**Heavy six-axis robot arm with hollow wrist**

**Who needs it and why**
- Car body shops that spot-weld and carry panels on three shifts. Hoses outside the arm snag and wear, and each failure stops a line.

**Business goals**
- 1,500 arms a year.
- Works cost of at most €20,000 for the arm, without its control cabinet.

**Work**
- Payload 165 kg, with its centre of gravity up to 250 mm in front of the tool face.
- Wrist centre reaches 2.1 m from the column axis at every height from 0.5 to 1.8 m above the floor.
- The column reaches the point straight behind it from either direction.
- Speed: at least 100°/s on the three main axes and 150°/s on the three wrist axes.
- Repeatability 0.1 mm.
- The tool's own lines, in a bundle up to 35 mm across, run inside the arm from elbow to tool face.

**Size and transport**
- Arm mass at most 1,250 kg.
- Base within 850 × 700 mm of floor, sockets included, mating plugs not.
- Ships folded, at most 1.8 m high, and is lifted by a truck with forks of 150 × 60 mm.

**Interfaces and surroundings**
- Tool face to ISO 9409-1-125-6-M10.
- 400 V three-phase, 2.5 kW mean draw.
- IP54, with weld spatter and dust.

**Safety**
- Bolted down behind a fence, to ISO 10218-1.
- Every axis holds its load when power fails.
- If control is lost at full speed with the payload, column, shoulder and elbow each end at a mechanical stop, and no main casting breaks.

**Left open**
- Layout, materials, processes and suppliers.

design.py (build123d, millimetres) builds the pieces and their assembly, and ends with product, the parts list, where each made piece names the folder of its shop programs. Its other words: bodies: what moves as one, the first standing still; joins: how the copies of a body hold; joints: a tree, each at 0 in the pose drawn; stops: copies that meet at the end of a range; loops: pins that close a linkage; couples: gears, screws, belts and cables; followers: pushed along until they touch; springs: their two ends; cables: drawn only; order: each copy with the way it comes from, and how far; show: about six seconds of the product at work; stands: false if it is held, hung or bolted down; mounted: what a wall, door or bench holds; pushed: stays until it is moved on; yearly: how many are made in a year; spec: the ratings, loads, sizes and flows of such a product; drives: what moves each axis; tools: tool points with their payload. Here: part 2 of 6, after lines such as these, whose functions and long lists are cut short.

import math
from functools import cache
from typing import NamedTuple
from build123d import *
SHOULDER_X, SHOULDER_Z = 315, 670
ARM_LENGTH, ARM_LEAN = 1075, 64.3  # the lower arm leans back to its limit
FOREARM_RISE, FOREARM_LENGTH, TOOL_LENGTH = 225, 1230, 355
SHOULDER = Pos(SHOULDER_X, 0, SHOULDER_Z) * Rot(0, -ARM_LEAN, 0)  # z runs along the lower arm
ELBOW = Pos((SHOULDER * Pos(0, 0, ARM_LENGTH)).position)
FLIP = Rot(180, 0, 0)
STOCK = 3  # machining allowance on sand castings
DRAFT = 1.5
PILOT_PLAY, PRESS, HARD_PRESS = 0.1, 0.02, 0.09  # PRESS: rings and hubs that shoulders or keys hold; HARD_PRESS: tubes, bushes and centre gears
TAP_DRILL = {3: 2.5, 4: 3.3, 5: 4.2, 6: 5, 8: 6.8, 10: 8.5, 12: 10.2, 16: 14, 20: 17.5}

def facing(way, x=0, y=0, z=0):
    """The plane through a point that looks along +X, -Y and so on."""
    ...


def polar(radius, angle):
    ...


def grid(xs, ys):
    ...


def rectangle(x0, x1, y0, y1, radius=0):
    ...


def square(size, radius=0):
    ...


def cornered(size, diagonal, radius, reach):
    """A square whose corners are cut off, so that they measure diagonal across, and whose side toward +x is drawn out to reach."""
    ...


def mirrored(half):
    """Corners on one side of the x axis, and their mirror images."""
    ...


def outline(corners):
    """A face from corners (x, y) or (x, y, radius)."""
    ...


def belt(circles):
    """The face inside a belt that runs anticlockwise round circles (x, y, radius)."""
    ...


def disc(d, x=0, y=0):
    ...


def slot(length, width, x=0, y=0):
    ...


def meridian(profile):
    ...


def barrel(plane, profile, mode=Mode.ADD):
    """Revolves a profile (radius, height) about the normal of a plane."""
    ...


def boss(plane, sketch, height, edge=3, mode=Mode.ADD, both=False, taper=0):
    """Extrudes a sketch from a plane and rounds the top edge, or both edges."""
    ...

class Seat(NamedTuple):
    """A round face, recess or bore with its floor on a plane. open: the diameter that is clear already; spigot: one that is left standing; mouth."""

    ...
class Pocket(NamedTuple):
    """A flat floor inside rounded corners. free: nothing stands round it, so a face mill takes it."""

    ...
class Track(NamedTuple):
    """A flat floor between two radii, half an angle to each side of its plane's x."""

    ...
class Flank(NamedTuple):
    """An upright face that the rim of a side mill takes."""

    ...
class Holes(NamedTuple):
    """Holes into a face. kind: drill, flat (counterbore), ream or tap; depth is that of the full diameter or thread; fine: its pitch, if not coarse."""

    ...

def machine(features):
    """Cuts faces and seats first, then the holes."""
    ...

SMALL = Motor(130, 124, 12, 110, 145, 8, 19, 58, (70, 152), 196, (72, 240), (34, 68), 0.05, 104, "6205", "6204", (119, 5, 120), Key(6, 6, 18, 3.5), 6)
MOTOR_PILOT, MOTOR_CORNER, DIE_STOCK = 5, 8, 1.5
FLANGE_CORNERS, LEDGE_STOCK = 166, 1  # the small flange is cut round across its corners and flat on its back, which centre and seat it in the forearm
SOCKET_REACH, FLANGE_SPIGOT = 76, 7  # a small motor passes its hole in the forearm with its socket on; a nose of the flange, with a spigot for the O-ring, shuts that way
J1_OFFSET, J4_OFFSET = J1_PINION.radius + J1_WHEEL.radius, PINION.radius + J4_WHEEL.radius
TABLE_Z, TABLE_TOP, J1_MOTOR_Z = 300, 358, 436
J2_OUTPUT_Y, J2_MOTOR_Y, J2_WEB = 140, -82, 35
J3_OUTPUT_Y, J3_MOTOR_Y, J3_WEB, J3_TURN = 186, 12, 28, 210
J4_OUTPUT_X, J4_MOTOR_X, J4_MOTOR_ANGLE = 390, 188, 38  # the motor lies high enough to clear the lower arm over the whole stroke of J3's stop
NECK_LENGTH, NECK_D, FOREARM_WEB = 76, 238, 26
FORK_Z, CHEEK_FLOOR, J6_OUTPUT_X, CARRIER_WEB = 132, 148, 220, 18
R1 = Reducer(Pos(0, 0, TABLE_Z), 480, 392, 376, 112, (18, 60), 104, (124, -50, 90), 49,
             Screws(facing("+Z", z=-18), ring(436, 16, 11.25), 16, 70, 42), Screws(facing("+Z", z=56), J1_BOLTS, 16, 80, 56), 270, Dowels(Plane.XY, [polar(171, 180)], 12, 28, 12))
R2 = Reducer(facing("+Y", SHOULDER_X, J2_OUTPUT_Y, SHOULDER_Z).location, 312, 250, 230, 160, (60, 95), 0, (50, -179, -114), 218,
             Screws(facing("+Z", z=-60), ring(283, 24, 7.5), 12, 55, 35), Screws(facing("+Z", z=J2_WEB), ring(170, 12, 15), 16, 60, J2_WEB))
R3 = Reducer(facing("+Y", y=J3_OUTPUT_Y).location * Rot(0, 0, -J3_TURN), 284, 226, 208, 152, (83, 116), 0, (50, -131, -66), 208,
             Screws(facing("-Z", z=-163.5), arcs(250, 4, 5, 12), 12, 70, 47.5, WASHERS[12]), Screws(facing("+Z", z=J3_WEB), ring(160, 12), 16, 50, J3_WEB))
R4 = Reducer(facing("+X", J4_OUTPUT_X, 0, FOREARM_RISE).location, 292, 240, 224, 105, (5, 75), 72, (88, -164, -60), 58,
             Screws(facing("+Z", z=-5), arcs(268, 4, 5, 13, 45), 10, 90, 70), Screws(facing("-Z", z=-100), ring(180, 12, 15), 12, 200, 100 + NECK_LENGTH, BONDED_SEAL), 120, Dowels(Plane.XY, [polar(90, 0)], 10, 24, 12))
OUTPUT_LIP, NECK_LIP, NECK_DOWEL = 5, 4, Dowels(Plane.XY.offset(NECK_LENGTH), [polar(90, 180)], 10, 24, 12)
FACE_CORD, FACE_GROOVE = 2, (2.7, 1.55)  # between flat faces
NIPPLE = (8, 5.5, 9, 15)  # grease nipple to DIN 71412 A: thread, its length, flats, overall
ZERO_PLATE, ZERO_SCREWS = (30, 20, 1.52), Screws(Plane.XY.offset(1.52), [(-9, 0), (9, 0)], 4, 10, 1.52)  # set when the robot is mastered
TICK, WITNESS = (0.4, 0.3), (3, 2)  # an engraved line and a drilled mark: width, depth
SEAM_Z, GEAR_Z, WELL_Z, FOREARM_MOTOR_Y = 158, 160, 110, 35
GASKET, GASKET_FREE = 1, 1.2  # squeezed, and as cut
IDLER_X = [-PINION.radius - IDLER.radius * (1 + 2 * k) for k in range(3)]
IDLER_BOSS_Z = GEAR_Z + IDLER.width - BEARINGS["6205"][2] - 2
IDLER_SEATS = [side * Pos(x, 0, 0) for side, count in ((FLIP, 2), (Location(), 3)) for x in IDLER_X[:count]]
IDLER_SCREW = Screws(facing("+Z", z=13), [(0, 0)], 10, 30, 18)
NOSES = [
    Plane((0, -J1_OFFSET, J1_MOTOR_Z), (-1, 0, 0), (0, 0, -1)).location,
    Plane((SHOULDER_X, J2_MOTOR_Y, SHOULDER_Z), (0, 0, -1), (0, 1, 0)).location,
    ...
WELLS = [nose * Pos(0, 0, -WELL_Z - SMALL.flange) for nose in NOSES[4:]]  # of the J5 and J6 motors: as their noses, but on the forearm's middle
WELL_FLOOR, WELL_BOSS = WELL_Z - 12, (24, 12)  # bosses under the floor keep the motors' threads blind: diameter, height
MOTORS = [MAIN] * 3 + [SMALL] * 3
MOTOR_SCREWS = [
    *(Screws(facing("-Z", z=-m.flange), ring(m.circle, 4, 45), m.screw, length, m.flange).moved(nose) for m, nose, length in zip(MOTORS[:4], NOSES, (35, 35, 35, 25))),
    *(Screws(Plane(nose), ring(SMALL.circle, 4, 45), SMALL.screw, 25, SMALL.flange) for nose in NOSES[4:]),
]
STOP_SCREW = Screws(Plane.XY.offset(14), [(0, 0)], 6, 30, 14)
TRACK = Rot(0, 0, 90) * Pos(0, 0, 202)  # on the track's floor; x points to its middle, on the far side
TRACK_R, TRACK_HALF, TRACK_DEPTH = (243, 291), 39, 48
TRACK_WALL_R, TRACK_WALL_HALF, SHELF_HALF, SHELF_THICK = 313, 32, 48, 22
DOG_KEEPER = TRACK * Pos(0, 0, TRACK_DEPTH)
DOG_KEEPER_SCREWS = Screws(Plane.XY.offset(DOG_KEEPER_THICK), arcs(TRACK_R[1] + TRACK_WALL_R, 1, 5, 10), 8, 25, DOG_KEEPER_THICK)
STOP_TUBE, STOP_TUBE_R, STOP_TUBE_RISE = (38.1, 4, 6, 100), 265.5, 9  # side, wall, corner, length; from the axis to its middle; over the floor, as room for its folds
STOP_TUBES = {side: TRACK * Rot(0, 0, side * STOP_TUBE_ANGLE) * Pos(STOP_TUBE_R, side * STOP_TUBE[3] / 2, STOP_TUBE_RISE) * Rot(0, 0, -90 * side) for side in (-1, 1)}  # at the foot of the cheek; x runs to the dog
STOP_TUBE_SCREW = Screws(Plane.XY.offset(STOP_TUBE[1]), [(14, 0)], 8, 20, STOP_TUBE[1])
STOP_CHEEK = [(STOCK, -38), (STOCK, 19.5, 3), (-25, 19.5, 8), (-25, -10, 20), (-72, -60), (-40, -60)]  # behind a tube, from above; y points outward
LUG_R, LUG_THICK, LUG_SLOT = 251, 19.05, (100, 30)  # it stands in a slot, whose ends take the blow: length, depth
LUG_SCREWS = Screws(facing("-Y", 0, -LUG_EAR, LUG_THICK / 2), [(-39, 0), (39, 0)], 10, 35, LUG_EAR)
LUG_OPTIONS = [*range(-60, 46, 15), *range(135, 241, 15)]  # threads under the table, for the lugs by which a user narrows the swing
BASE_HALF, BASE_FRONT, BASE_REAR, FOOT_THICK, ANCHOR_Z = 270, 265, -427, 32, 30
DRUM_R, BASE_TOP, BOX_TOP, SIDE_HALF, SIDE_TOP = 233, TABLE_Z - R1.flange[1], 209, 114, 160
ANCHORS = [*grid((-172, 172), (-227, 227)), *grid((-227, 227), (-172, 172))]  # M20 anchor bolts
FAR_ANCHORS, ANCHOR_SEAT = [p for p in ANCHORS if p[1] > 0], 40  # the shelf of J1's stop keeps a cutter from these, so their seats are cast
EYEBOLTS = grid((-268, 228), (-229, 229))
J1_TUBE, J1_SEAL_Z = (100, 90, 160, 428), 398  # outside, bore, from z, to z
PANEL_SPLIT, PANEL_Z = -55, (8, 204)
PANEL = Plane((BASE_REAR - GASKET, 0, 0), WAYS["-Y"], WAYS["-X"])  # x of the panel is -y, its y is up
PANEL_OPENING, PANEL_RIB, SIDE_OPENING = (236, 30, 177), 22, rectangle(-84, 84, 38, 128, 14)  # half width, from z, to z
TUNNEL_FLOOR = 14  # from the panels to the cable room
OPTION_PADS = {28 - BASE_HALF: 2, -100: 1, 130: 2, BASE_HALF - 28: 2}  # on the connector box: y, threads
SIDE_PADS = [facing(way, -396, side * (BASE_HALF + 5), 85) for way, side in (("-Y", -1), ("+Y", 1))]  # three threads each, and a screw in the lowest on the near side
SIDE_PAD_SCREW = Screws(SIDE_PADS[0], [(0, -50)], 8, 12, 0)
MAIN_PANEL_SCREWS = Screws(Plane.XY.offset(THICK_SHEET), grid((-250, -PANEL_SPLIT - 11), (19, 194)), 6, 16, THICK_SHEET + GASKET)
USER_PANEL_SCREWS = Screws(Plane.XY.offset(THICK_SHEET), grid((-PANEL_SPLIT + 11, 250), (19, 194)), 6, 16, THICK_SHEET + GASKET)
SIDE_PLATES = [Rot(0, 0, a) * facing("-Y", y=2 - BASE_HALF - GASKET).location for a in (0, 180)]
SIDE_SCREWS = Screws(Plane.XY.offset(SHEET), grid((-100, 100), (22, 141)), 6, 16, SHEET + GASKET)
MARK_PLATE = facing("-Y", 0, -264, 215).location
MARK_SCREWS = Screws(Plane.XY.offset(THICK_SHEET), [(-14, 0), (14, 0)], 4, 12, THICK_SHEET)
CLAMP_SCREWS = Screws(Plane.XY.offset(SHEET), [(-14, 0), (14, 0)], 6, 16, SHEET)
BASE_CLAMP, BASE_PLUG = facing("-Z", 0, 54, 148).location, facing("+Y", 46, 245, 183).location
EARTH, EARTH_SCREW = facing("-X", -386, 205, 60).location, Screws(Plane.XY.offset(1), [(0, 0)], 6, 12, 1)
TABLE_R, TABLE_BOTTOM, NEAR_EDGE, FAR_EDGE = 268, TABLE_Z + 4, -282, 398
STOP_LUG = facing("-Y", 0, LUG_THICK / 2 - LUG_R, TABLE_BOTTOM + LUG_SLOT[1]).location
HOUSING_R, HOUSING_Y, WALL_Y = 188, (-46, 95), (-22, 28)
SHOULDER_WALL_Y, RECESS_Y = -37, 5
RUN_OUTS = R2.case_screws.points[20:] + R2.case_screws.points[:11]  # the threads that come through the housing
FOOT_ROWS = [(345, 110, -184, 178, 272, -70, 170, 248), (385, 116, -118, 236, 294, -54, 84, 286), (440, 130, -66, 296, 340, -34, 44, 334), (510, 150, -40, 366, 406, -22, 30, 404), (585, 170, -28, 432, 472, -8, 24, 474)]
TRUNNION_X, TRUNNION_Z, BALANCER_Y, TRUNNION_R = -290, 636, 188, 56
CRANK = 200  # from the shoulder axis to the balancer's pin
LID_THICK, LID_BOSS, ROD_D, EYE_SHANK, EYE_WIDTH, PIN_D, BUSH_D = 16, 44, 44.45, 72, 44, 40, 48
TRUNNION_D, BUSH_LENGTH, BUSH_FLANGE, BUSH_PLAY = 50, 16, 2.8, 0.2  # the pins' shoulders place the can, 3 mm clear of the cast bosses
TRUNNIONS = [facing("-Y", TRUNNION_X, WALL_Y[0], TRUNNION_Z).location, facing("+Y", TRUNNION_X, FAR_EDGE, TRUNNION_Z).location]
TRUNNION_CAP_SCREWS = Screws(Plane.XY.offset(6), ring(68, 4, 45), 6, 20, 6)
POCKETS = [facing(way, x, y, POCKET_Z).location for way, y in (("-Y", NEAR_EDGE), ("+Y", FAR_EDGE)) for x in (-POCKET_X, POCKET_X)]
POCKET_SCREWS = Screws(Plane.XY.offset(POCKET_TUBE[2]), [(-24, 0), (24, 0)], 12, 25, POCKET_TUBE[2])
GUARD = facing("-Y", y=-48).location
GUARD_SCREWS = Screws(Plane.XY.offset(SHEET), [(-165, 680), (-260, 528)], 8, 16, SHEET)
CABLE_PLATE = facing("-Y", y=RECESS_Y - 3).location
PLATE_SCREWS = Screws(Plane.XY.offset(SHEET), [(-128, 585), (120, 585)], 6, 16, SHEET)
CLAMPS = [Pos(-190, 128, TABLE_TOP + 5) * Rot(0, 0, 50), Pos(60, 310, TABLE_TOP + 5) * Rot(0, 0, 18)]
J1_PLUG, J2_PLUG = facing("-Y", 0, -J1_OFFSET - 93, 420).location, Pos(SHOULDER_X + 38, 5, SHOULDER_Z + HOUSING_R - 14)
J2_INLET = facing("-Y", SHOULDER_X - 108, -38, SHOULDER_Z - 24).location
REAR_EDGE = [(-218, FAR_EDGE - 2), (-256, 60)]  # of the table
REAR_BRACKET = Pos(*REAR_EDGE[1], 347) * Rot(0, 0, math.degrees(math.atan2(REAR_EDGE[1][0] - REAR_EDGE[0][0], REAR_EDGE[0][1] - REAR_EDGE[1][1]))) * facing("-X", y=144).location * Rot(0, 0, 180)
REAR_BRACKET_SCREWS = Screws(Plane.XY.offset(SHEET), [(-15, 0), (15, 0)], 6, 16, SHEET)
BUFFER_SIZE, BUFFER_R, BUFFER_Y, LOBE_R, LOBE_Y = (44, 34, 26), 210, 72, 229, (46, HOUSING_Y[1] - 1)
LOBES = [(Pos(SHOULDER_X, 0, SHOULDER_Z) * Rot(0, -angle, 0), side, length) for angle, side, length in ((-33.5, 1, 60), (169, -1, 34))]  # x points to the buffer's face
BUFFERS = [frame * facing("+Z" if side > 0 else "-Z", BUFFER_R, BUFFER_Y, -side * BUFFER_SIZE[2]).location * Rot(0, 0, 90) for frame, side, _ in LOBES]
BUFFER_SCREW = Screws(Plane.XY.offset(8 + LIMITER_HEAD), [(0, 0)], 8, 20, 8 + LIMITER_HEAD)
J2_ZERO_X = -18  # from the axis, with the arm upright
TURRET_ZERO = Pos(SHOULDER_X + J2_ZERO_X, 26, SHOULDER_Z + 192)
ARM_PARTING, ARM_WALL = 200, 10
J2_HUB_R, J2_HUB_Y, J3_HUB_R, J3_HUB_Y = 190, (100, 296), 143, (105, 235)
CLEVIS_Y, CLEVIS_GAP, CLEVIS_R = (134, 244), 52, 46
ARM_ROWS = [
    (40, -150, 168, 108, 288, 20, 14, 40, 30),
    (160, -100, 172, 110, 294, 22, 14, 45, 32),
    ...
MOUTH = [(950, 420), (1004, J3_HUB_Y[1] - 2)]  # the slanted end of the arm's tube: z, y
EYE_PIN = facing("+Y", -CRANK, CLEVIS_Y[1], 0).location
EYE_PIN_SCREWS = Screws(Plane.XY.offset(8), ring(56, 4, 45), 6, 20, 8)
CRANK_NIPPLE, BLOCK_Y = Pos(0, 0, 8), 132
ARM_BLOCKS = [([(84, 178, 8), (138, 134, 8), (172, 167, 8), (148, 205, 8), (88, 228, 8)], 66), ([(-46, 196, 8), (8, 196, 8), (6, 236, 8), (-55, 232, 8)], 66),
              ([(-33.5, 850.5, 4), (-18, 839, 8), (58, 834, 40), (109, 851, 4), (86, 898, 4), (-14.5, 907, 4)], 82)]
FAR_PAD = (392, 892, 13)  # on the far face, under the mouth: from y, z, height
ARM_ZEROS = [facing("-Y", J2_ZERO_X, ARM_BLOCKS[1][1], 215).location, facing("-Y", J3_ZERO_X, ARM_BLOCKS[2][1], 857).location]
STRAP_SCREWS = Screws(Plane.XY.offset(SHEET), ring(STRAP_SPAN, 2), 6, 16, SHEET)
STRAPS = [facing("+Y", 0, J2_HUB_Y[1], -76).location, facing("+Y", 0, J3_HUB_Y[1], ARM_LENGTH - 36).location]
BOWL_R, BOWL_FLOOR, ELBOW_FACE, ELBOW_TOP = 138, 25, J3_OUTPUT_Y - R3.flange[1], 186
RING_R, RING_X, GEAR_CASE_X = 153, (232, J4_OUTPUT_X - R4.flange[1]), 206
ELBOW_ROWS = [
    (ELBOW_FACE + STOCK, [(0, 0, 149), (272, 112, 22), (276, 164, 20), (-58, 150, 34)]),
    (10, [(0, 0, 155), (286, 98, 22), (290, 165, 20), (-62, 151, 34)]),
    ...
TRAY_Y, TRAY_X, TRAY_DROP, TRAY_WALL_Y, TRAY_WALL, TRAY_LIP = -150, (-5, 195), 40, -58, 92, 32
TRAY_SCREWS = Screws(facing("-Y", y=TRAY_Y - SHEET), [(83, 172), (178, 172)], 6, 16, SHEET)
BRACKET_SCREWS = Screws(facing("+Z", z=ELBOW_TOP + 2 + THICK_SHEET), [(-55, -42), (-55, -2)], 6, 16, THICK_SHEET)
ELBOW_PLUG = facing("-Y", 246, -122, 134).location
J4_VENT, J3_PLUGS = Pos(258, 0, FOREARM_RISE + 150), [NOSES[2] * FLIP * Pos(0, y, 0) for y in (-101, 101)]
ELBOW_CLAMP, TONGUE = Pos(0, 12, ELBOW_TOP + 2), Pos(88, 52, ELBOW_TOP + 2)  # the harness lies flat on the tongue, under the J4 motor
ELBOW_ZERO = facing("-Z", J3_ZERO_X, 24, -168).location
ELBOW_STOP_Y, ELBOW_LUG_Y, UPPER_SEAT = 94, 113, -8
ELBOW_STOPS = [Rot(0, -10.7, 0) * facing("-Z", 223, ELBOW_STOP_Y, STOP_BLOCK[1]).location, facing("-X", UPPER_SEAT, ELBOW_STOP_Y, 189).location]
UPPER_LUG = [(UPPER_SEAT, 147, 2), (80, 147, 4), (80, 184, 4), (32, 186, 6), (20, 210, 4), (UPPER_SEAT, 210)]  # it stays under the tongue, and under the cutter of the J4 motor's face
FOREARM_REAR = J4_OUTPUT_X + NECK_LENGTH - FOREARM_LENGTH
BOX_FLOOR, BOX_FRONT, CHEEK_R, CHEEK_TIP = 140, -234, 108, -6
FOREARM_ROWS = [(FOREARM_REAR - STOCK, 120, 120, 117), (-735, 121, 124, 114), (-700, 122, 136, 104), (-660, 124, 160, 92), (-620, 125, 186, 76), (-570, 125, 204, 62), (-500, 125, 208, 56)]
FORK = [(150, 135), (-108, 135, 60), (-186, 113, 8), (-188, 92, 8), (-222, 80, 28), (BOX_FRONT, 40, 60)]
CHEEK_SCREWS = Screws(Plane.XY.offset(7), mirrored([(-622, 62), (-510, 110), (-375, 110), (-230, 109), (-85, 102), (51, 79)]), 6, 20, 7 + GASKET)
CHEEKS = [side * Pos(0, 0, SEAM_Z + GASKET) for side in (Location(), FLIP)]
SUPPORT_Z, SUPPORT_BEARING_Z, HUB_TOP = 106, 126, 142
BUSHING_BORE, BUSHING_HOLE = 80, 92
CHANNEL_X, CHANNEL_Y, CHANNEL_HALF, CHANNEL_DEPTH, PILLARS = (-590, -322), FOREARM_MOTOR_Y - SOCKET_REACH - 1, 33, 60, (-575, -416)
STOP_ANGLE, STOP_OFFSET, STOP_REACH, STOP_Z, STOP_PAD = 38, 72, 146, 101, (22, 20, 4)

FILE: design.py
# ================================================================ castings
def case_seat(reducer, open_d):
    """The face and pilot that take a reducer's case, in the link's frame."""
    face, deep = Plane(reducer.frame * Pos(0, 0, -reducer.flange[1])), reducer.length - reducer.flange[1] + 2
    return [
        Seat("reducer face", face, reducer.d + 14, STOCK + 1, open_d),
        Seat("reducer pilot", face.offset(-deep), reducer.body + PILOT_PLAY, deep, open_d, mouth=deep),
    ]


def pilot_ring(m):
    """The bore of the O-ring that lies round a motor's pilot."""
    return round(m.pilot + 2)


def motor_seat(k, open_d, deep, thread=0):
    """The O-ring's recess, the pilot and the threads that take motor k."""
    face, m, recess = Plane(NOSES[k] * FLIP), MOTORS[k], FACE_GROOVE[1]
    return [
        Seat("motor O-ring recess", face.offset(-recess), pilot_ring(m) + 2 * FACE_CORD + 0.1, recess + STOCK * (k == 3), open_d),
        Seat("motor pilot", face.offset(-deep), m.pilot + PILOT_PLAY, deep - recess, open_d, mouth=deep - recess),
        MOTOR_SCREWS[k].tapped("motor threads", thread),
    ]


def witness(face):
    """One of two marks that stand in line at an axis' zero."""
    return Holes("zero mark", face, [(0, 0)], *WITNESS)


def nipple_port(place, depth):
    return [Holes("nipple thread", Plane(place), [(0, 0)], NIPPLE[0], 8, "tap"), Holes("grease way", Plane(place), [(0, 0)], TAP_DRILL[NIPPLE[0]], depth)]


def grease_port(place, spot, depth, seat=24, passage=8.5):
    """A spot face, unless the face is machined, an M10 thread and the passage to a grease room."""
    face = Plane(place)
    return [*[Holes("grease plug seat", face.offset(spot), [(0, 0)], seat, spot, "flat")] * bool(spot), Holes("grease plug thread", face, [(0, 0)], 10, 13, "tap"), Holes("grease passage", face, [(0, 0)], passage, depth)]


@cache
def cast_base():
    rear = BASE_REAR - STOCK
    with BuildPart() as base:
        floor = facing("+Z", z=-STOCK)
        boss(floor, outline(rectangle(rear + 20, BASE_FRONT, -BASE_HALF + 2, BASE_HALF - 2, 28)), FOOT_THICK + STOCK, 5, taper=DRAFT)
        barrel(Plane.XY, [(0, 10), (DRUM_R + 18, 10), (DRUM_R + 18, FOOT_THICK - 1), (DRUM_R + 4, FOOT_THICK + 2, 10), (DRUM_R, 205, 10), (R1.d / 2 + 2, 220, 6), (R1.d / 2 + 2, BASE_TOP + STOCK), (0, BASE_TOP + STOCK)])
        boss(floor, outline(mirrored([(-190, 121), (-333, 143, 40), (-368, BASE_HALF, 14), (rear - 5, BASE_HALF)])), BOX_TOP + STOCK, 5, taper=1.1)
        split(bisect_by=facing("+X", rear))
        boss(floor, outline(rectangle(-SIDE_HALF, SIDE_HALF, -BASE_HALF - 1, BASE_HALF + 1, 6)), SIDE_TOP + STOCK, 4)
        # Pads for the zero mark, and for options on the connector box
        boss(facing("-Y", 0, -220, 212), outline(rectangle(-26, 26, -18, 18, 6)), STOCK - MARK_PLATE.position.Y - 220, 2)
        boss(facing("-Y", y=-215), outline([(-14, SIDE_TOP - 4), (14, SIDE_TOP - 4), (50, 204, 4), (-50, 204, 4)]), 35, 2)
        for y in OPTION_PADS:
            boss(facing("+Z", -398, y, BOX_TOP - 2), outline(rectangle(-17, 17, -15, 15, 4)), 7, 2)
        for side in (Location(), Rot(0, 0, 180) * Pos(792, 0, 0)):
            boss(Plane(side * facing("-Y", -396, 4 - BASE_HALF, 90).location), outline(rectangle(-15, 15, -65, 65, 5)), 9, 2)
        # Shelf of J1's stop: the track's floor and walls, and a cheek and a pad for each tube
        (inner, outer), floor_z = TRACK_R, TRACK.position.Z
        root, under, top = DRUM_R - 8, floor_z - SHELF_THICK, floor_z + TRACK_DEPTH + STOCK
        shelf = [(root, under - 38), (BASE_HALF - 3, under, 10), (outer - 1, under), (outer - 1, floor_z + STOCK), (inner + STOCK, floor_z + STOCK), (inner + STOCK, BASE_TOP + STOCK), (root, BASE_TOP + STOCK)]
        for profile, half in ((shelf, SHELF_HALF), ([(outer - STOCK, under), (TRACK_WALL_R, under, 6), (TRACK_WALL_R, top), (outer - STOCK, top)], TRACK_WALL_HALF)):
            revolve(Rot(0, 0, 90 - half) * meridian(profile), Axis.Z, 2 * half)
        for side, place in STOP_TUBES.items():
            foot = Plane(place).offset(under + 2 - place.position.Z)
            extrude(foot * outline([(x, side * y, *radius) for x, y, *radius in STOP_CHEEK]), top - under - 2)
            extrude(foot * outline(rectangle(-4, 30, -30 * side, 19 * side, 3)), place.position.Z + STOCK - under - 2)
        extrude(facing("+Z", z=BASE_TOP + STOCK) * disc(R1.d + 16), 20, mode=Mode.SUBTRACT)
        extrude([facing("+Z", z=ANCHOR_Z) * disc(ANCHOR_SEAT, *p) for p in FAR_ANCHORS], 4, taper=-10, mode=Mode.SUBTRACT)
        boss(facing("-Z", z=BOX_TOP + 12), outline(mirrored([(-255, 70, 20), (-372, 92, 40)])), 34, 10, Mode.SUBTRACT, taper=3)
        # Cable room under the grease room, with its ways to the panels
        barrel(Plane.XY, [(0, -10), (214, -10), (211, 160, 20), (72, 160, 6), (70, BASE_CLAMP.position.Z), (42, BASE_CLAMP.position.Z), (42, 182), (66, 182), (68, 176, 4), (192, 176, 8), (193, 250), (0, 250)], Mode.SUBTRACT)
        half, sill, lintel = PANEL_OPENING
        boss(facing("+Z", z=sill), outline(mirrored([(-218, 103, 10), (-350, 122, 30), (-382, half, 10), (rear - 20, half, 10)])), lintel - sill, 8, Mode.SUBTRACT, True)
        boss(facing("+Z", z=TUNNEL_FLOOR), outline(mirrored([(-170, 94, 10), (-222, 101, 10), (-351, 120, 30), (-384, half - 2, 10), (rear + 22, half - 2, 10)])), 40, 8, Mode.SUBTRACT, True)
        boss(facing("+Z", z=sill + 2), outline(rectangle(-250, -170, -96, 96, 10)), 118, 8, Mode.SUBTRACT, True)
        boss(facing("+X", rear, PANEL_SPLIT), outline(rectangle(-PANEL_RIB / 2, PANEL_RIB / 2, sill - 5, lintel + 5)), 12 + STOCK, 3)  # backs the gasket where the panels meet
        extrude(facing("-Y") * outline(SIDE_OPENING), BASE_HALF + 10, both=True, mode=Mode.SUBTRACT)
        boss(Plane(EARTH).offset(-22), disc(24), 22, 2)
    return base.part


BASE_CUTS = [
    Pocket("foot", facing("-Z"), rectangle(BASE_REAR - 10, BASE_FRONT + 5, -BASE_HALF - 10, BASE_HALF + 10), STOCK, True),
    Holes("anchor holes", facing("-Z"), ANCHORS, 24, FOOT_THICK + 1, "flat"),
    Holes("locating holes", facing("-Z"), grid((-226,), (-236, 236)), 20, FOOT_THICK + 1, "flat"),
    Holes("eyebolt threads", facing("-Z"), EYEBOLTS, 16, FOOT_THICK + 5, "tap"),
    *case_seat(R1, 380),
    R1.case_screws.moved(R1.frame).tapped("reducer threads"),
    Seat("cable tube seat", facing("+Z", z=J1_TUBE[2]), J1_TUBE[0] - 4, 22, 84, mouth=22),
    Holes("anchor and eyebolt seats", facing("+Z", z=FOOT_THICK + 2), [p for p in ANCHORS + EYEBOLTS if p not in FAR_ANCHORS], ANCHOR_SEAT, FOOT_THICK + 2 - ANCHOR_Z, "flat"),
    Flank("panel face", Plane(PANEL.location * Pos(0, BOX_TOP / 2, -GASKET)), 2 * BASE_HALF + 10, BOX_TOP + 14, STOCK),
    *(s.moved(PANEL.location).tapped("panel threads") for s in (MAIN_PANEL_SCREWS, USER_PANEL_SCREWS)),
    *(Pocket("side face", Plane(p).offset(-GASKET), rectangle(-SIDE_HALF - 12, SIDE_HALF + 12, -16, SIDE_TOP + 12, 10), STOCK) for p in SIDE_PLATES),
    *(SIDE_SCREWS.moved(p).tapped("side plate threads") for p in SIDE_PLATES),
    Pocket("mark pad", Plane(MARK_PLATE), rectangle(-36, 36, -31, 25, 10), STOCK),
    MARK_SCREWS.moved(MARK_PLATE).tapped("mark threads"),
    Holes("option threads", facing("+Z", -398, 0, BOX_TOP + 5), [(16 * (k - (count - 1) / 2), y) for y, count in OPTION_PADS.items() for k in range(count)], 6, 12, "tap"),
    *(Holes("side pad threads", pad, grid((0,), (-50, 0, 50)), SIDE_PAD_SCREW.d, 14, "tap") for pad in SIDE_PADS),
    CLAMP_SCREWS.moved(BASE_CLAMP).tapped("clamp threads"),
    EARTH_SCREW.moved(EARTH).tapped("earth thread"),
    *grease_port(BASE_PLUG, 68, 65),
    Track("dog's track", Plane(TRACK), *TRACK_R, TRACK_HALF, TRACK_DEPTH + STOCK),
    Track("keeper's face", Plane(DOG_KEEPER), TRACK_R[1] - 6, TRACK_WALL_R + 4, TRACK_WALL_HALF + 3, STOCK),
    DOG_KEEPER_SCREWS.moved(DOG_KEEPER).tapped("keeper threads"),
    *(Pocket("stop tube's seat", Plane(p), rectangle(0, 36, -26, 26, 6.5), TRACK_DEPTH + STOCK - STOP_TUBE_RISE) for p in STOP_TUBES.values()),
    *(STOP_TUBE_SCREW.moved(p).tapped("stop tube's thread") for p in STOP_TUBES.values()),
]


def make_base():
    with BuildPart() as base:
        add(cast_base())
        machine(BASE_CUTS)
    return base.part


def turret_wall():
    """The near wall: it carries the trunnion, thickens toward the shoulder, and is recessed for the cables behind the J1 motor."""
    near, far = WALL_Y
    with BuildPart() as wall:
        boss(facing("-Y", y=far - 2), outline([(20, 335), (230, 335), (260, 745), (135, 750, 90), (45, 764, 60), (20, 759)]), far - 2 - SHOULDER_WALL_Y, 10)
        extrude(outline([(0, -60), (0, near + 8), (36, near + 8), (120, SHOULDER_WALL_Y - 2), (120, -60)]), 800, mode=Mode.SUBTRACT)
        boss(facing("-Y", y=far), outline([(-205, 337), (200, 337), (200, 730), (40, 762, 120), (-292, 690, 20), (-330, 600, 20)]), far - near - 4, 7, both=True)
        loft([facing("-Y", y=y) * outline([(-310, 440), (-250, 366), (100 - inset, 366, 10), (164 - inset, 530, 60), (165 - inset, 676 - inset, 12), (75, 680 - inset, 60), (3, 706 - inset / 3, 200), (-130, 686 - inset / 3, 60), (-208, 600, 80), (-238, 490, 30)])
              for y, inset in ((SHOULDER_WALL_Y - 3, 0), (RECESS_Y, 21))], ruled=True, mode=Mode.SUBTRACT)
        extrude(facing("-Y", y=far + 5) * outline([(-108, 425, 20), (85, 425, 20), (100, 630, 30), (5, 682, 120), (-108, 664, 30)]), 60, mode=Mode.SUBTRACT)
    return wall.part


def turret_foot():
    """The shoulder's foot flares out of the table's rim, and is dished on the near side."""
    with BuildPart() as foot:
        loft([facing("+Z", z=z) * outline([(left, near, 8), (tip, near - 6, 12), (front, knee, radius), (back, 90, 28), (left, 90, 8)]) for z, left, near, tip, front, knee, radius, back in FOOT_ROWS])
        with BuildPart(mode=Mode.PRIVATE) as dish:
            barrel(Plane.XY, [(0, 330), (200, 330), (228, 372, 60), (388, 536), (0, 536)])
            extrude(outline(rectangle(0, 500, -300, SHOULDER_WALL_Y + 1)), 600, mode=Mode.INTERSECT)
        add(dish.part, mode=Mode.SUBTRACT)
    return foot.part


@cache
def cast_turret():
    shoulder, bottom, lip = facing("-Y", SHOULDER_X, 0, SHOULDER_Z), TABLE_BOTTOM, TABLE_Z - OUTPUT_LIP - STOCK
    near, far = HOUSING_Y
    with BuildPart() as turret:
        # Table with its raised rim, gear case and pad of the J1 motor
        barrel(Plane.XY, [(0, TABLE_Z - STOCK), (184, TABLE_Z - STOCK), (185, lip), (198, lip), (200, bottom), (TABLE_R, bottom, 4), (TABLE_R - 2, TABLE_TOP + 3, 6), (226, TABLE_TOP + 3, 6), (218, TABLE_TOP, 6),
                          (150, TABLE_TOP, 10), (137, 414, 16), (0, 414)])
        boss(facing("+Z", z=bottom + 2), outline([(-204, NEAR_EDGE + 30, 6), (204, NEAR_EDGE + 30, 6), (212, -196, 90), (252, -70, 150), (225, 120), (205, FAR_EDGE - 2, 8), (*REAR_EDGE[0], 8), (*REAR_EDGE[1], 200), (-252, -70, 150), (-212, -196, 90)]), TABLE_TOP - bottom - 3, 4)
        boss(facing("+Z", 0, -J1_OFFSET, 340), outline(square(184, 16)), J1_MOTOR_Z + STOCK - 340, 2)
        boss(facing("-Y", 0, -J1_OFFSET - 80, 340), outline([(-34, 0), (34, 0), (17, 96, 8), (-17, 96, 8)]), 16, 3)
        # Pads for the fork pockets
        boss(facing("+Z", z=bottom + 1), outline([(s * x, y, 4) for s in (1, -1) for x, y in ((74, NEAR_EDGE + 24), (78, NEAR_EDGE - STOCK), (201, NEAR_EDGE - STOCK), (201, NEAR_EDGE + 40))[::s]]), 86, 3)
        boss(facing("+Z", z=bottom + 1), outline(rectangle(-203, 203, FAR_EDGE - 26, FAR_EDGE + STOCK, 5)), 98, 4)
        # Near wall and its bosses
        add(turret_wall())
        boss(facing("-Y", 6, -10, 724), slot(78, 28), 15, 3)
        for screws, face, r in ((GUARD_SCREWS, GUARD, 13), (PLATE_SCREWS, CABLE_PLATE, 9)):
            for x, z in screws.points:
                barrel(Plane(face * Pos(x, z)), [(0, face.position.Y - 10), (r + 2, face.position.Y - 10), (r, STOCK), (0, STOCK)])
        # Shoulder housing, with the raised band of the reducer's threads
        barrel(shoulder, [(0, -far), (HOUSING_R, -far, 3), (HOUSING_R - 2, 6, 60), (160, -near - 7, 20), (0, -near - 7)])
        boss(shoulder.offset(20), Face(Wire(Edge.make_three_point_arc(*RUN_OUTS[::7])).offset_2d(13)), -near - 20, 3)
        boss(shoulder.offset(20), outline(square(188, 18)), -J2_MOTOR_Y + STOCK - 20, 2)
        boss(facing("-Y", SHOULDER_X, -30, SHOULDER_Z + 100), outline(rectangle(-34, 34, -12, 14, 8)), 52 + STOCK, 2)
        boss(facing("+Z", SHOULDER_X + J2_ZERO_X, 22, SHOULDER_Z + 170), outline(rectangle(-26, 26, -20, 20, 8)), 22, 3)
        for frame, side, length in LOBES:
            seat, (x0, z0), (x1, z1) = -side * BUFFER_SIZE[2], polar(LOBE_R / math.cos(math.radians(length / 2 - 4)), -side * (length / 2 + 4)), polar(LOBE_R if side > 0 else 176, -side * length)
            boss(Plane(frame * facing("-Y", y=LOBE_Y[1]).location), outline([(170, seat), (LOBE_R, seat, 4), (x0, z0, 200 if side > 0 else 40), (x1, z1), polar(150, -side * length)]), LOBE_Y[1] - LOBE_Y[0], 3, both=True)
        add(turret_foot())
        boss(facing("+Z", z=TABLE_TOP - 8), outline(rectangle(150, 240, -80, -30, 6)), 24, 3)
        boss(facing("+X", 235, 50, 332), outline(rectangle(-30, 30, -24, 24, 8)), 62, 5)
        # Far bracket and the bosses of the trunnions
        boss(facing("-Y", y=FAR_EDGE - 3), outline([(-218, 335), (-20, 335), (-40, 400, 40), (-250, 650, 20), (-330, 615, 20)]), 44, 6, both=True)
        boss(Plane((-214, 0, 340), (0, 1, 0), (280, 0, 108)), outline([(190, 0), (380, 0), (380, 225), (352, 225)]), 20, 4, both=True)
        for place in TRUNNIONS:
            barrel(Plane(place), [(0, STOCK), (TRUNNION_R - 2, STOCK, 3), (TRUNNION_R, -50, 3), (0, -50)])
        for place in CLAMPS:
            boss(Plane(place).offset(-16), slot(60, 28), 16 + STOCK, 2)
        # Grease rooms and lightening pockets
        barrel(Plane.XY, [(0, 280), (124, 280), (122, J1_SEAL_Z, 8), (53, J1_SEAL_Z), (53, 430), (0, 430)], Mode.SUBTRACT)
        barrel(facing("+Z", 0, -J1_OFFSET), [(0, 338), (44, 338, 8), (46, 410), (53, 418), (53, 450), (0, 450)], Mode.SUBTRACT)
        barrel(shoulder, [(0, -far - 10), (167, -far - 10), (165, -45 - STOCK, 4), (122, -45 - STOCK), (121, 24, 6), (82, 26, 6), (80, 60, 8), (53, 62), (53, 100), (0, 100)], Mode.SUBTRACT)
        boss(facing("-Y", J2_PLUG.position.X, 14, SHOULDER_Z + 117), disc(20), 42, 4, Mode.SUBTRACT, True)  # leads the grease past the reducer's case
        boss(facing("+Z", z=290), outline([(-190, 190, 20), (-90, 215, 60), (90, 215, 60), (185, 190, 20), (182, 352, 20), (-190, 352, 20)]), 50, 8, Mode.SUBTRACT)
        boss(facing("-Y", y=far + 10), outline([(150, 375, 14), (255, 375, 14), (325, 468, 14), (250, 482, 60), (170, 530, 14)]), 120, 10, Mode.SUBTRACT)
    return turret.part


def lug_plan(gap):
    """The stop lug's ears from above, with their round ends."""
    half, end = LUG_THICK / 2 + 0.075 + gap, LUG_SLOT[0] / 2 + gap
    return rectangle(-end, end, -half, half, half)


TURRET_CUTS = [
    Seat("lip", facing("-Z", z=TABLE_Z - OUTPUT_LIP), 404, STOCK, 364),
    Seat("reducer seat", facing("-Z", z=TABLE_Z), R1.output + PILOT_PLAY, OUTPUT_LIP, 240, mouth=OUTPUT_LIP),
    R1.dowels.moved(R1.frame).ahead(),
    Seat("tube seal seat", facing("-Z", z=J1_SEAL_Z + 12), 120, 12, 104, mouth=12),
    Pocket("stop lug's slot", facing("-Z", 0, -LUG_R, STOP_LUG.position.Z), lug_plan(0.1), LUG_SLOT[1]),
    LUG_SCREWS.moved(STOP_LUG).tapped("stop lug's threads"),
    Holes("option stop threads", facing("-Z", z=TABLE_BOTTOM), [polar(LUG_R, -angle) for angle in LUG_OPTIONS], 12, 20, "tap"),
    Pocket("J1 motor face", Plane(NOSES[0] * FLIP), square(187, 16), STOCK),
    *motor_seat(0, 104, 10),
    R1.output_screws.moved(R1.frame).sunk(24),
    R1.output_screws.moved(R1.frame).clear_from_behind("reducer screw holes"),
    *(Pocket("clamp pad", Plane(p), rectangle(-34, 34, -18, 18, 10), STOCK) for p in CLAMPS),
    *(CLAMP_SCREWS.moved(p).tapped("clamp threads") for p in CLAMPS),
    *case_seat(R2, 238),
    R2.case_screws.moved(R2.frame).tapped("reducer threads", 24),
    Holes("thread run-outs", facing("-Y", SHOULDER_X, HOUSING_Y[0], SHOULDER_Z), RUN_OUTS, TAP_DRILL[12], 66),
    Pocket("J2 motor face", Plane(NOSES[1] * FLIP), square(250), STOCK, True),
    *motor_seat(1, 104, 10),
    Holes("option threads", facing("-Y", SHOULDER_X, J2_MOTOR_Y, SHOULDER_Z + 102), [(-20, 0), (20, 0)], 6, 12, "tap"),
    Holes("option threads", facing("+Z", z=TABLE_TOP), [(-104, -156)], 8, 14, "tap"),
    Holes("option threads", facing("-Y", 6, -25, 724), [(-25, 0), (25, 0)], 6, 12, "tap"),
    *(Pocket("fork pocket face", facing(way, 0, y, 355), rectangle(-210, 210, -56, 56), STOCK, True) for way, y in (("-Y", NEAR_EDGE), ("+Y", FAR_EDGE))),
    *(POCKET_SCREWS.moved(p).tapped("fork pocket threads") for p in POCKETS),
    *(Seat("trunnion face", Plane(p), 2 * TRUNNION_R + 4, STOCK) for p in TRUNNIONS),
    *(Seat("trunnion bore", Plane(p).offset(-52), TRUNNION_D, 52, mouth=52) for p in TRUNNIONS),
    *(TRUNNION_CAP_SCREWS.moved(p).tapped("trunnion cap threads") for p in TRUNNIONS),
    Holes("guard bosses", Plane(GUARD).offset(STOCK), GUARD_SCREWS.points, 30, STOCK, "flat"),
    GUARD_SCREWS.moved(GUARD).tapped("guard threads"),
    Holes("cable plate bosses", Plane(CABLE_PLATE).offset(STOCK), PLATE_SCREWS.points, 24, STOCK, "flat"),
    PLATE_SCREWS.moved(CABLE_PLATE).tapped("cable plate threads"),
    *grease_port(J1_PLUG, 4, 44),
    *grease_port(J2_PLUG, 14, 56),
    *grease_port(J2_INLET, 3, 17),
    *(BUFFER_SCREW.moved(p).tapped("buffer threads") for p in BUFFERS),
    REAR_BRACKET_SCREWS.moved(REAR_BRACKET).tapped("bracket threads"),
    ZERO_SCREWS.moved(TURRET_ZERO).tapped("zero plate threads"),
    witness(facing("-Y", 0, -TABLE_R, TABLE_Z + 13)),
    Holes("mastering threads", facing("-Y", 0, -TABLE_R, TABLE_Z + 13), MARK_SCREWS.points, MARK_SCREWS.d, 10, "tap"),
]


def make_turret():
    with BuildPart() as turret:
        add(cast_turret())
        machine(TURRET_CUTS)
    return turret.part


def arm_section(row, wall=0):
    """The lower arm's section: its front and rear lean in from the parting, for draft."""
    z, rear, front, near, far, *radii = row
    rear, front, near, far = rear + wall, front - wall, near + wall, far - wall
    lean_near, lean_far = (abs(y - ARM_PARTING) * math.tan(math.radians(DRAFT)) for y in (near, far))
    a, b, c, d = (max(r - wall, 6) for r in radii)
    return Plane.XY.offset(z) * outline([(rear + lean_near, near, a), (front - lean_near, near, b), (front, ARM_PARTING), (front - lean_far, far, c), (rear + lean_far, far, d), (rear, ARM_PARTING)])


def drafted_hub(radius, near, far, edge):
    """The profile of a barrel along y that is widest at the arm's parting."""
    slope = math.tan(math.radians(DRAFT))
    return [(0, near), (radius - slope * (ARM_PARTING - near), near, 3), (radius, ARM_PARTING), (radius - slope * (far - ARM_PARTING), far, edge), (0, far)]


@cache
def arm_skin():
    """The lower arm before it is cored."""
    (z0, y0), (z1, y1) = MOUTH
    with BuildPart() as skin:
        loft([arm_section(row) for row in ARM_ROWS])
        extrude(facing("+X") * outline([(y0, z0), (y1, z1, 24), (y1, 1200), (y0, 1200)]), 250, both=True, mode=Mode.SUBTRACT)
        barrel(facing("+Y"), drafted_hub(J2_HUB_R, J2_HUB_Y[0], J2_HUB_Y[1], 22))
        barrel(facing("+Y", z=ARM_LENGTH), drafted_hub(J3_HUB_R, J3_HUB_Y[0], J3_HUB_Y[1], 8))
        # Crank for the balancer
        for way, y in (("-Y", CLEVIS_Y[0]), ("+Y", CLEVIS_Y[1] + STOCK)):
            extrude(facing(way, -CRANK, y) * disc(82), 60, taper=-3, mode=Mode.SUBTRACT)
            extrude(facing(way, y=ARM_PARTING) * belt([(-CRANK, 0, CLEVIS_R + 2), (-90, 0, 96)]), abs(y - ARM_PARTING), taper=DRAFT)
        for corners, y in ARM_BLOCKS:
            extrude(facing("-Y", y=BLOCK_Y) * outline(corners), BLOCK_Y - y, taper=3)
        extrude(facing("+Y", 7, FAR_PAD[0], FAR_PAD[1]) * outline(rectangle(-33, 33, -42, 42, 8)), FAR_PAD[2], taper=3)
        for z, reducer, y in ((0, R2, J2_OUTPUT_Y), (ARM_LENGTH, R3, J3_OUTPUT_Y)):
            barrel(facing("+Y", z=z), [(0, 90), (reducer.body / 2 + 10, 90), (reducer.body / 2 + 3, y - 6, 2), (reducer.output / 2 - STOCK, y - 6), (reducer.output / 2 - STOCK - 1, y - STOCK), (0, y - STOCK)], Mode.SUBTRACT)
    return skin.part

@cache
def arm_core():
    """The arm's cable way and both hub rooms, with their core prints"""
    with BuildPart() as core:
        loft([arm_section(row, ARM_WALL) for row in ARM_ROWS[:-1]] + [arm_section([(a + b) / 2 for a, b in zip(*ARM_ROWS[-2:])], ARM_WALL + 2)])
        barrel(facing("+Y"), [(0, 0), (168, 0), (168, J2_OUTPUT_Y + J2_WEB + STOCK, 6), (0, J2_OUTPUT_Y + J2_WEB + STOCK)], Mode.SUBTRACT)
        extrude(facing("+Y", 0, 60, ARM_LENGTH) * disc(2 * J3_HUB_R - 16), J3_HUB_Y[1] - 60 + 3, mode=Mode.SUBTRACT)
        barrel(facing("+Y"), [(0, J2_OUTPUT_Y + J2_WEB + STOCK + 1), (136, J2_OUTPUT_Y + J2_WEB + STOCK + 1, 8), (138, 276, 8), (126, 282), (122, 350), (0, 350)])
        barrel(facing("+Y", 18), [(0, 190), (157, 190, 10), (157, 270, 10), (0, 270)])
        extrude(facing("-Y", y=BLOCK_Y + 8) * outline(rectangle(-70, 130, 815, 940, 20)), 40, mode=Mode.SUBTRACT)  # the wall is thicker behind J3's stop
        barrel(facing("+Y", z=ARM_LENGTH), [(0, J3_OUTPUT_Y + J3_WEB + STOCK), (112, J3_OUTPUT_Y + J3_WEB + STOCK, 6), (114, J3_HUB_Y[1] - 4), (108, 420), (0, 420)])
    return core.part


def crank_slot():
    return facing("-Y", y=BALANCER_Y) * outline(rectangle(-CRANK - 90, -CRANK + 47, -112, 112, 20))


@cache
def cast_lower_arm():
    with BuildPart() as arm:
        add(arm_skin())
        add(arm_core(), mode=Mode.SUBTRACT)
        extrude(crank_slot(), CLEVIS_GAP / 2, both=True, mode=Mode.SUBTRACT)
    return arm.part


ARM_CUTS = [
    *(cut for reducer, place in ((R2, SHOULDER.inverse()), (R3, SHOULDER.inverse() * ELBOW)) for screws in [reducer.output_screws.moved(place * reducer.frame)] for cut in (
        Seat("reducer seat", Plane(place * reducer.frame * FLIP), reducer.output + PILOT_PLAY, 6, mouth=6), screws.sunk(STOCK + 2), screws.clear("reducer screw holes"))),
    Seat("pin hole, near cheek", facing("-Y", -CRANK, BALANCER_Y - CLEVIS_GAP / 2 + 1, 0), PIN_D - 0.6, BALANCER_Y - CLEVIS_GAP / 2 - CLEVIS_Y[0] + 2),
    Seat("pin flange seat", Plane(EYE_PIN), 76, STOCK + 1),
    Seat("pin hole, far cheek", facing("+Y", -CRANK, BALANCER_Y + CLEVIS_GAP / 2 - 1, 0), PIN_D - 0.6, CLEVIS_Y[1] - BALANCER_Y - CLEVIS_GAP / 2 + 1),
    Seat("pin bore, in line", facing("+Y", -CRANK, CLEVIS_Y[0] - 1, 0), PIN_D, CLEVIS_Y[1] - CLEVIS_Y[0] + 1, PIN_D - 0.6, mouth=CLEVIS_Y[1] - CLEVIS_Y[0] + 1),
    EYE_PIN_SCREWS.moved(EYE_PIN).tapped("pin flange threads"),
    *(STRAP_SCREWS.moved(p).tapped("strap threads") for p in STRAPS),
    *(ZERO_SCREWS.moved(p).tapped("zero plate threads") for p in ARM_ZEROS),
]


def make_lower_arm():
    with BuildPart() as arm:
        add(cast_lower_arm())
        machine(ARM_CUTS)
    return arm.part


@cache
def cast_elbow():
    motor_y, motor_z = polar(J4_OFFSET, J4_MOTOR_ANGLE)
    j4, motor = facing("+X", z=FOREARM_RISE), facing("+X", 0, motor_y, FOREARM_RISE + motor_z)
    with BuildPart() as elbow:
        loft([facing("-Y", y=y) * belt(circles) for y, circles in ELBOW_ROWS])
        # Ring of the J4 reducer, gear case and motor pad
        barrel(j4, [(0, GEAR_CASE_X), (104, GEAR_CASE_X, 8), (108, RING_X[0], 6), (RING_R, RING_X[0], 14), (RING_R + 1, RING_X[1] + STOCK), (0, RING_X[1] + STOCK)])
        boss(facing("-X", RING_X[0] + 44, motor.origin.Y, motor.origin.Z), outline(square(134, 16)), RING_X[0] + 44 - J4_MOTOR_X + STOCK, 2)
        boss(facing("+Z", 275, 0, FOREARM_RISE + 135), outline(rectangle(-33, 33, -36, 36, 10)), 29, 4)
        boss(facing("-Y", 272, -125, FOREARM_RISE), outline([(-26, -44, 12), (28, -30, 12), (28, 28, 12), (-26, 40, 12)]), 32, 3)
        # Pads for the tray and the user box, zero mark and mastering lug
        boss(facing("+X", 62), outline([(-112, 156), (-112, ELBOW_TOP + STOCK), (TRAY_Y - STOCK, ELBOW_TOP + STOCK, 15), (TRAY_Y - STOCK, 156, 4)]), 130, 2, both=True)
        boss(facing("+Z", z=170), outline(rectangle(-71, -39, -58, 14, 10)), 18 + STOCK, 2)
        boss(Plane(ELBOW_CLAMP).offset(-14), slot(60, 32), 14 + STOCK, 2)
        boss(Plane(TONGUE).offset(-14), slot(60, 28), 14 + STOCK, 2)
        boss(facing("-Z", 0, 30, -140), outline(rectangle(-26, 26, -24, 24, 5)), 28, 3)
        boss(facing("-Z", 0, 60, -145), outline(rectangle(-20, 20, -18, 16, 5)), 47, 4, both=True)
        # Pad and rib on the back
        boss(facing("-X", -146, 37, 8), outline(rectangle(-23, 23, -18, 18, 9)), 17, 3)
        boss(Plane(Rot(0, -20, 0) * facing("-X", -146, 62).location), slot(14, 52), 15, 3)
        # Bowl of the J3 motor, with a slanted, rounded rim
        barrel(facing("-Y"), [(0, -J3_MOTOR_Y + STOCK), (113, -J3_MOTOR_Y + STOCK, 2), (115, -BOWL_FLOOR + STOCK), (BOWL_R, -BOWL_FLOOR + STOCK, 2), (BOWL_R + 4, 170), (0, 170)], Mode.SUBTRACT)
        bowl = elbow.faces().filter_by(GeomType.CONE).sort_by(SortBy.AREA)[-1]
        fillet(bowl.edges().filter_by(GeomType.BSPLINE), 2)
        # The lightening room, the stops' lugs and the grease rooms
        for corners, deep in (([(150, -44, 8), (262, 80, 10), (254, 107, 10), (204, 114, 12), (192, 170, 10), (10, 170, 8), (104, 128, 140), (160, 40, 140)], 150),
                              ([(162, 18, 8), (246, 100, 8), (203, 112, 12), (191, 169, 10), (50, 169, 8), (130, 105, 140)], 206)):
            boss(facing("-Y", y=ELBOW_FACE + 20), outline(corners), deep, 5, Mode.SUBTRACT)
        extrude(Plane(ELBOW_STOPS[0]) * outline(rectangle(-24, 45, ELBOW_STOP_Y - ELBOW_LUG_Y, 74, 4)), -54)
        extrude(facing("-Y", y=ELBOW_LUG_Y) * outline(UPPER_LUG), 69)
        barrel(facing("-Y"), [(0, -90), (110, -90), (109, -32 - STOCK), (53, -32 - STOCK), (53, 10), (0, 10)], Mode.SUBTRACT)
        barrel(j4, [(0, 190), (38, 190), (38, 220), (95, 220, 5), (97, 272, 6), (116, 274, 4), (117, 330), (0, 330)], Mode.SUBTRACT)
        barrel(motor, [(0, 170), (51, 170), (50, 200), (38, 212), (37, 266, 6), (0, 266)], Mode.SUBTRACT)
        boss(facing("-Y", ELBOW_PLUG.position.X, 0, ELBOW_PLUG.position.Z + 6), disc(32), 84, 6, Mode.SUBTRACT)
    return elbow.part


ELBOW_CUTS = [
    Seat("J3 reducer face", facing("+Y", y=ELBOW_FACE), R3.d + 3, STOCK + 1, 214),
    Seat("J3 reducer pilot", facing("+Y", y=32), R3.body + PILOT_PLAY, ELBOW_FACE - 32, 100, mouth=ELBOW_FACE - 32),
    Seat("J3 motor face", Plane(NOSES[2] * FLIP), 232, STOCK + 1, 100),
    *motor_seat(2, 104, 21, 27),
    R3.case_screws.moved(R3.frame).sunk(STOCK + 11.5),
    R3.case_screws.moved(R3.frame).clear_from_behind("J3 reducer screw holes"),
    *case_seat(R4, 228),
    R4.case_screws.moved(R4.frame).tapped("J4 reducer threads"),
    Pocket("J4 motor face", Plane(NOSES[3] * FLIP), square(138, 7), STOCK + 1),
    *motor_seat(3, 98, 8),
    Seat("tube seal seat", facing("+X", GEAR_CASE_X + 5, 0, FOREARM_RISE), 85, 9, 74, mouth=9),
    Pocket("tray seat", facing("+Z", z=ELBOW_TOP), rectangle(50, 198, TRAY_Y - 14, -106, 10), STOCK + 1),
    Pocket("tray face", facing("-Y", y=TRAY_Y), rectangle(50, 210, 144, 200, 10), STOCK),
    TRAY_SCREWS.tapped("tray threads"),
    Pocket("bracket seat", facing("+Z", z=ELBOW_TOP + 2), rectangle(-82, -28, -70, 26, 10), STOCK),
    BRACKET_SCREWS.tapped("bracket threads"),
    Holes("option threads", facing("-Y", 272, -157, FOREARM_RISE), [(-15, 27), (15, 18), (-15, -31), (15, -21)], 8, 10, "tap"),
    Holes("option threads", facing("-X", -163, 35, 6), [(0, 0)], 8, 10, "tap"),
    Pocket("clamp pad", Plane(ELBOW_CLAMP), rectangle(-34, 34, -20, 26, 10), STOCK),
    CLAMP_SCREWS.moved(ELBOW_CLAMP).tapped("clamp threads"),
    Pocket("tongue pad", Plane(TONGUE), rectangle(-34, 34, -20, 26, 10), STOCK),
    CLAMP_SCREWS.moved(TONGUE).tapped("tongue threads"),
    ZERO_SCREWS.moved(ELBOW_ZERO).tapped("zero plate threads"),
    *(STOP_SCREW.moved(p).tapped("stop threads") for p in ELBOW_STOPS),
    Holes("mastering threads", facing("-X", -20, 61, -182), [(-8, 0), (8, 0)], 4, 8, "tap"),
    witness(facing("+Z", 298, 0, FOREARM_RISE + 164)),
    *grease_port(ELBOW_PLUG, 32, 42, 34),
    *grease_port(J4_VENT, 14, 56),
    *(cut for place in J3_PLUGS for cut in grease_port(place, 0, 21)),
]


def make_elbow_housing():
    with BuildPart() as elbow:
        add(cast_elbow())
        machine(ELBOW_CUTS)
    return elbow.part


def cheek_plan(inset=0, rear=0):
    """A cheek seen from above."""
    return belt([(CHEEK_TIP, 0, CHEEK_R - inset), *((x, y, 100 - inset) for x, y in mirrored([(-250, 20), (-540 + rear, 20)]))])


def round_motor(gap):
    """The outline that keeps a gap round a small motor's body and its socket."""
    return cornered(SMALL.body + 2 * gap, SMALL.body + 2 * gap, MOTOR_CORNER + gap, SOCKET_REACH + gap)


def forearm_section(x, half_width, half_height, radius):
    return facing("+X", x) * outline(rectangle(-half_width, half_width, -half_height, half_height, radius))


@cache
def forearm_skin():
    """The forearm before it is cored."""
    top = SEAM_Z + STOCK
    with BuildPart() as skin:
        loft([forearm_section(*row) for row in FOREARM_ROWS])
        extrude(forearm_section(*FOREARM_ROWS[-1]), 620)
        # Its plan narrows to the round tips of the cheeks, and the sides fall in toward the seams
        with BuildPart(mode=Mode.PRIVATE) as plan:
            loft([facing("+Z", z=z) * belt([(CHEEK_TIP, 0, CHEEK_R + grow), (-250, 20, 100 + grow), (-800, 22, 100 + grow), (-800, -22, 100 + grow), (-250, -20, 100 + grow)])
                  for z, grow in ((-top, 0), (-100, 4.5), (100, 4.5), (top, 0))], ruled=True)
        add(plan.part, mode=Mode.INTERSECT)
    return skin.part


@cache
def cast_forearm():
    top = SEAM_Z + STOCK
    with BuildPart() as forearm:
        add(forearm_skin())
        extrude(facing("-Y") * outline(mirrored(FORK)), 140, both=True, mode=Mode.SUBTRACT)
        # Seats of the J5 reducer, the support bearing and the bushing; lugs of the J5 stops
        barrel(Plane.XY, [(0, SUPPORT_Z), (86, SUPPORT_Z, 4), (89, 133, 3), (96, 137), (0, 137)])
        barrel(Plane.XY, [(0, -FORK_Z + STOCK), (79, -FORK_Z + STOCK), (84, -137), (0, -137)])
        boss(facing("+X", BOX_FRONT - 6), slot(112, 148), 10 + STOCK, 2)
        tip = [(Rot(0, 0, STOP_ANGLE) * Pos(-STOP_OFFSET, STOP_REACH + s)).position for s in (-16, 18)]
        for side in (Location(), FLIP):
            boss(Plane(side * facing("-Z", IDLER_X[0], 0, 137).location), disc(22), 137 - FORK_Z, 2)  # keeps the idler's thread blind
            boss(Plane(side * facing("-Z", z=134).location), outline(mirrored([(tip[0].X, tip[0].Y, 3), (tip[1].X, tip[1].Y, 3), (-205, tip[1].Y, 4)])), 134 - STOP_Z + 14, 2)
        # Motor room and gear rooms
        with BuildPart(mode=Mode.PRIVATE) as room:
            loft([forearm_section(x, w, h, r) for x, w, h, r in ((FOREARM_REAR + FOREARM_WEB, 106, 106, 103), (-690, 110, 120, 90), (-630, 112, 128, 60), (-560, 112, 128, 36), (-290, 112, 128, 36), (-262, 110, 116, 36), (BOX_FRONT - 12, 104, 74, 36))], ruled=True)
            for well in WELLS:
                under = Plane(well * facing("-Z", z=BOX_FLOOR).location)
                boss(under, outline(rectangle(-78, SOCKET_REACH + 20, -78, 78, 14)), BOX_FLOOR - WELL_FLOOR, 5, Mode.SUBTRACT)
                for x, y in MOTOR_SCREWS[4].points:
                    boss(under, disc(WELL_BOSS[0], x, y), BOX_FLOOR - WELL_FLOOR + WELL_BOSS[1], 3, Mode.SUBTRACT)
        add(room.part, mode=Mode.SUBTRACT)
        extrude(facing("-Y") * outline(mirrored([(-298, 80, 26), (-550, 80, 30), (-598, 50, 26)])), 140, both=True, mode=Mode.SUBTRACT)
        extrude(facing("+X", FOREARM_REAR - 10) * disc(100), 50, mode=Mode.SUBTRACT)
        extrude(facing("+X", BOX_FRONT - 20) * disc(BUSHING_HOLE), 40, mode=Mode.SUBTRACT)
        extrude([facing("+Z", x, CHANNEL_Y + 10) * outline(rectangle(-11, 11, -10, 10, 4)) for x in PILLARS], BOX_FLOOR - 6, both=True)
        for side, well, idlers in zip((FLIP, Location()), WELLS, (2, 3)):
            boss(Plane(side * facing("-Z", z=top + 8).location), cheek_plan(19), top + 8 - CHEEK_FLOOR - STOCK, 3, Mode.SUBTRACT)
            boss(Plane(side * facing("-Z", z=top + 8).location), belt([(-320, 20, 76), (-535, 20, 76), (-535, -20, 76), (-320, -20, 76)]), top + 8 - BOX_FLOOR, 3, Mode.SUBTRACT)
            boss(Plane(side * facing("-Z", z=top).location), outline(rectangle(-220, -152, -72, 72, 14)), top - STOP_Z, 8, Mode.SUBTRACT)
            extrude(well * Pos(0, 0, WELL_Z + STOCK) * outline(cornered(SMALL.size + 2, FLANGE_CORNERS - 5, 14, FLANGE_CORNERS / 2)), 50, mode=Mode.SUBTRACT)
            extrude(well * Pos(0, 0, WELL_FLOOR) * outline(round_motor(-2)), 30, mode=Mode.SUBTRACT)
            extrude(well * Pos(0, 0, WELL_FLOOR) * outline(round_motor(2)), -WELL_BOSS[1] - 1, mode=Mode.SUBTRACT)
            for at in IDLER_X[:idlers]:
                barrel(Plane(side * Pos(at, 0, 0)), [(0, 137), (22, 137), (15.5, IDLER_BOSS_Z + STOCK), (0, IDLER_BOSS_Z + STOCK)])
        extrude(facing("+Z", z=100) * disc(96), 60, mode=Mode.SUBTRACT)
    return forearm.part


FOREARM_CUTS = [
    Seat("neck face", facing("-X", FOREARM_REAR), 250, STOCK, 94),
    Seat("neck pilot", facing("-X", FOREARM_REAR + 6), 130 + PILOT_PLAY, 6, 98, mouth=6),
    R4.output_screws.moved(facing("+X", FOREARM_REAR - NECK_LENGTH).location).tapped("neck threads", FOREARM_WEB + 4),
    NECK_DOWEL.moved(facing("+X", FOREARM_REAR - NECK_LENGTH).location).ahead(),
    *(cut for side in (Location(), FLIP) for cut in (
        Pocket("cheek seam", Plane(side * Pos(0, 0, SEAM_Z)), rectangle(-690, CHEEK_R + 5, -126, -40), STOCK, True),
        Pocket("cheek seam", Plane(side * Pos(0, 0, SEAM_Z)), rectangle(-690, CHEEK_R + 5, 40, 126), STOCK, True),
        Pocket("cheek seam", Plane(side * Pos(0, 0, SEAM_Z)), rectangle(-690, -590, -45, 45), STOCK, True),
        Pocket("cheek seam", Plane(side * Pos(0, 0, SEAM_Z)), rectangle(60, CHEEK_R + 5, -45, 45), STOCK, True))),
    *(CHEEK_SCREWS.moved(p).tapped("cheek cover threads") for p in CHEEKS),
    *(cut for nose in NOSES[4:] for seat in [Plane(nose).offset(-SMALL.flange)] for cut in (
        Pocket("motor seat", seat, cornered(SMALL.size + 4, FLANGE_CORNERS + PILOT_PLAY, 10, FLANGE_CORNERS / 2 + 2), SEAM_Z - WELL_Z),
        Pocket("motor O-ring rebate", seat.offset(-FACE_GROOVE[1]), round_motor(3), FACE_GROOVE[1]),
        Pocket("motor hole", seat.offset(-13), round_motor(0.6), 13 - FACE_GROOVE[1]))),
    *(s.tapped("motor threads") for s in MOTOR_SCREWS[4:]),
    *(cut for p in IDLER_SEATS for top in [p * Pos(0, 0, IDLER_BOSS_Z)] for cut in (
        Seat("idler boss", Plane(top), 42, STOCK), Seat("idler pin seat", Plane(top).offset(-5), 25, 5, mouth=5), IDLER_SCREW.moved(top).tapped("idler thread"))),
    Seat("support bearing face", facing("+Z", z=CHEEK_FLOOR), 124, STOCK + 1, 94),
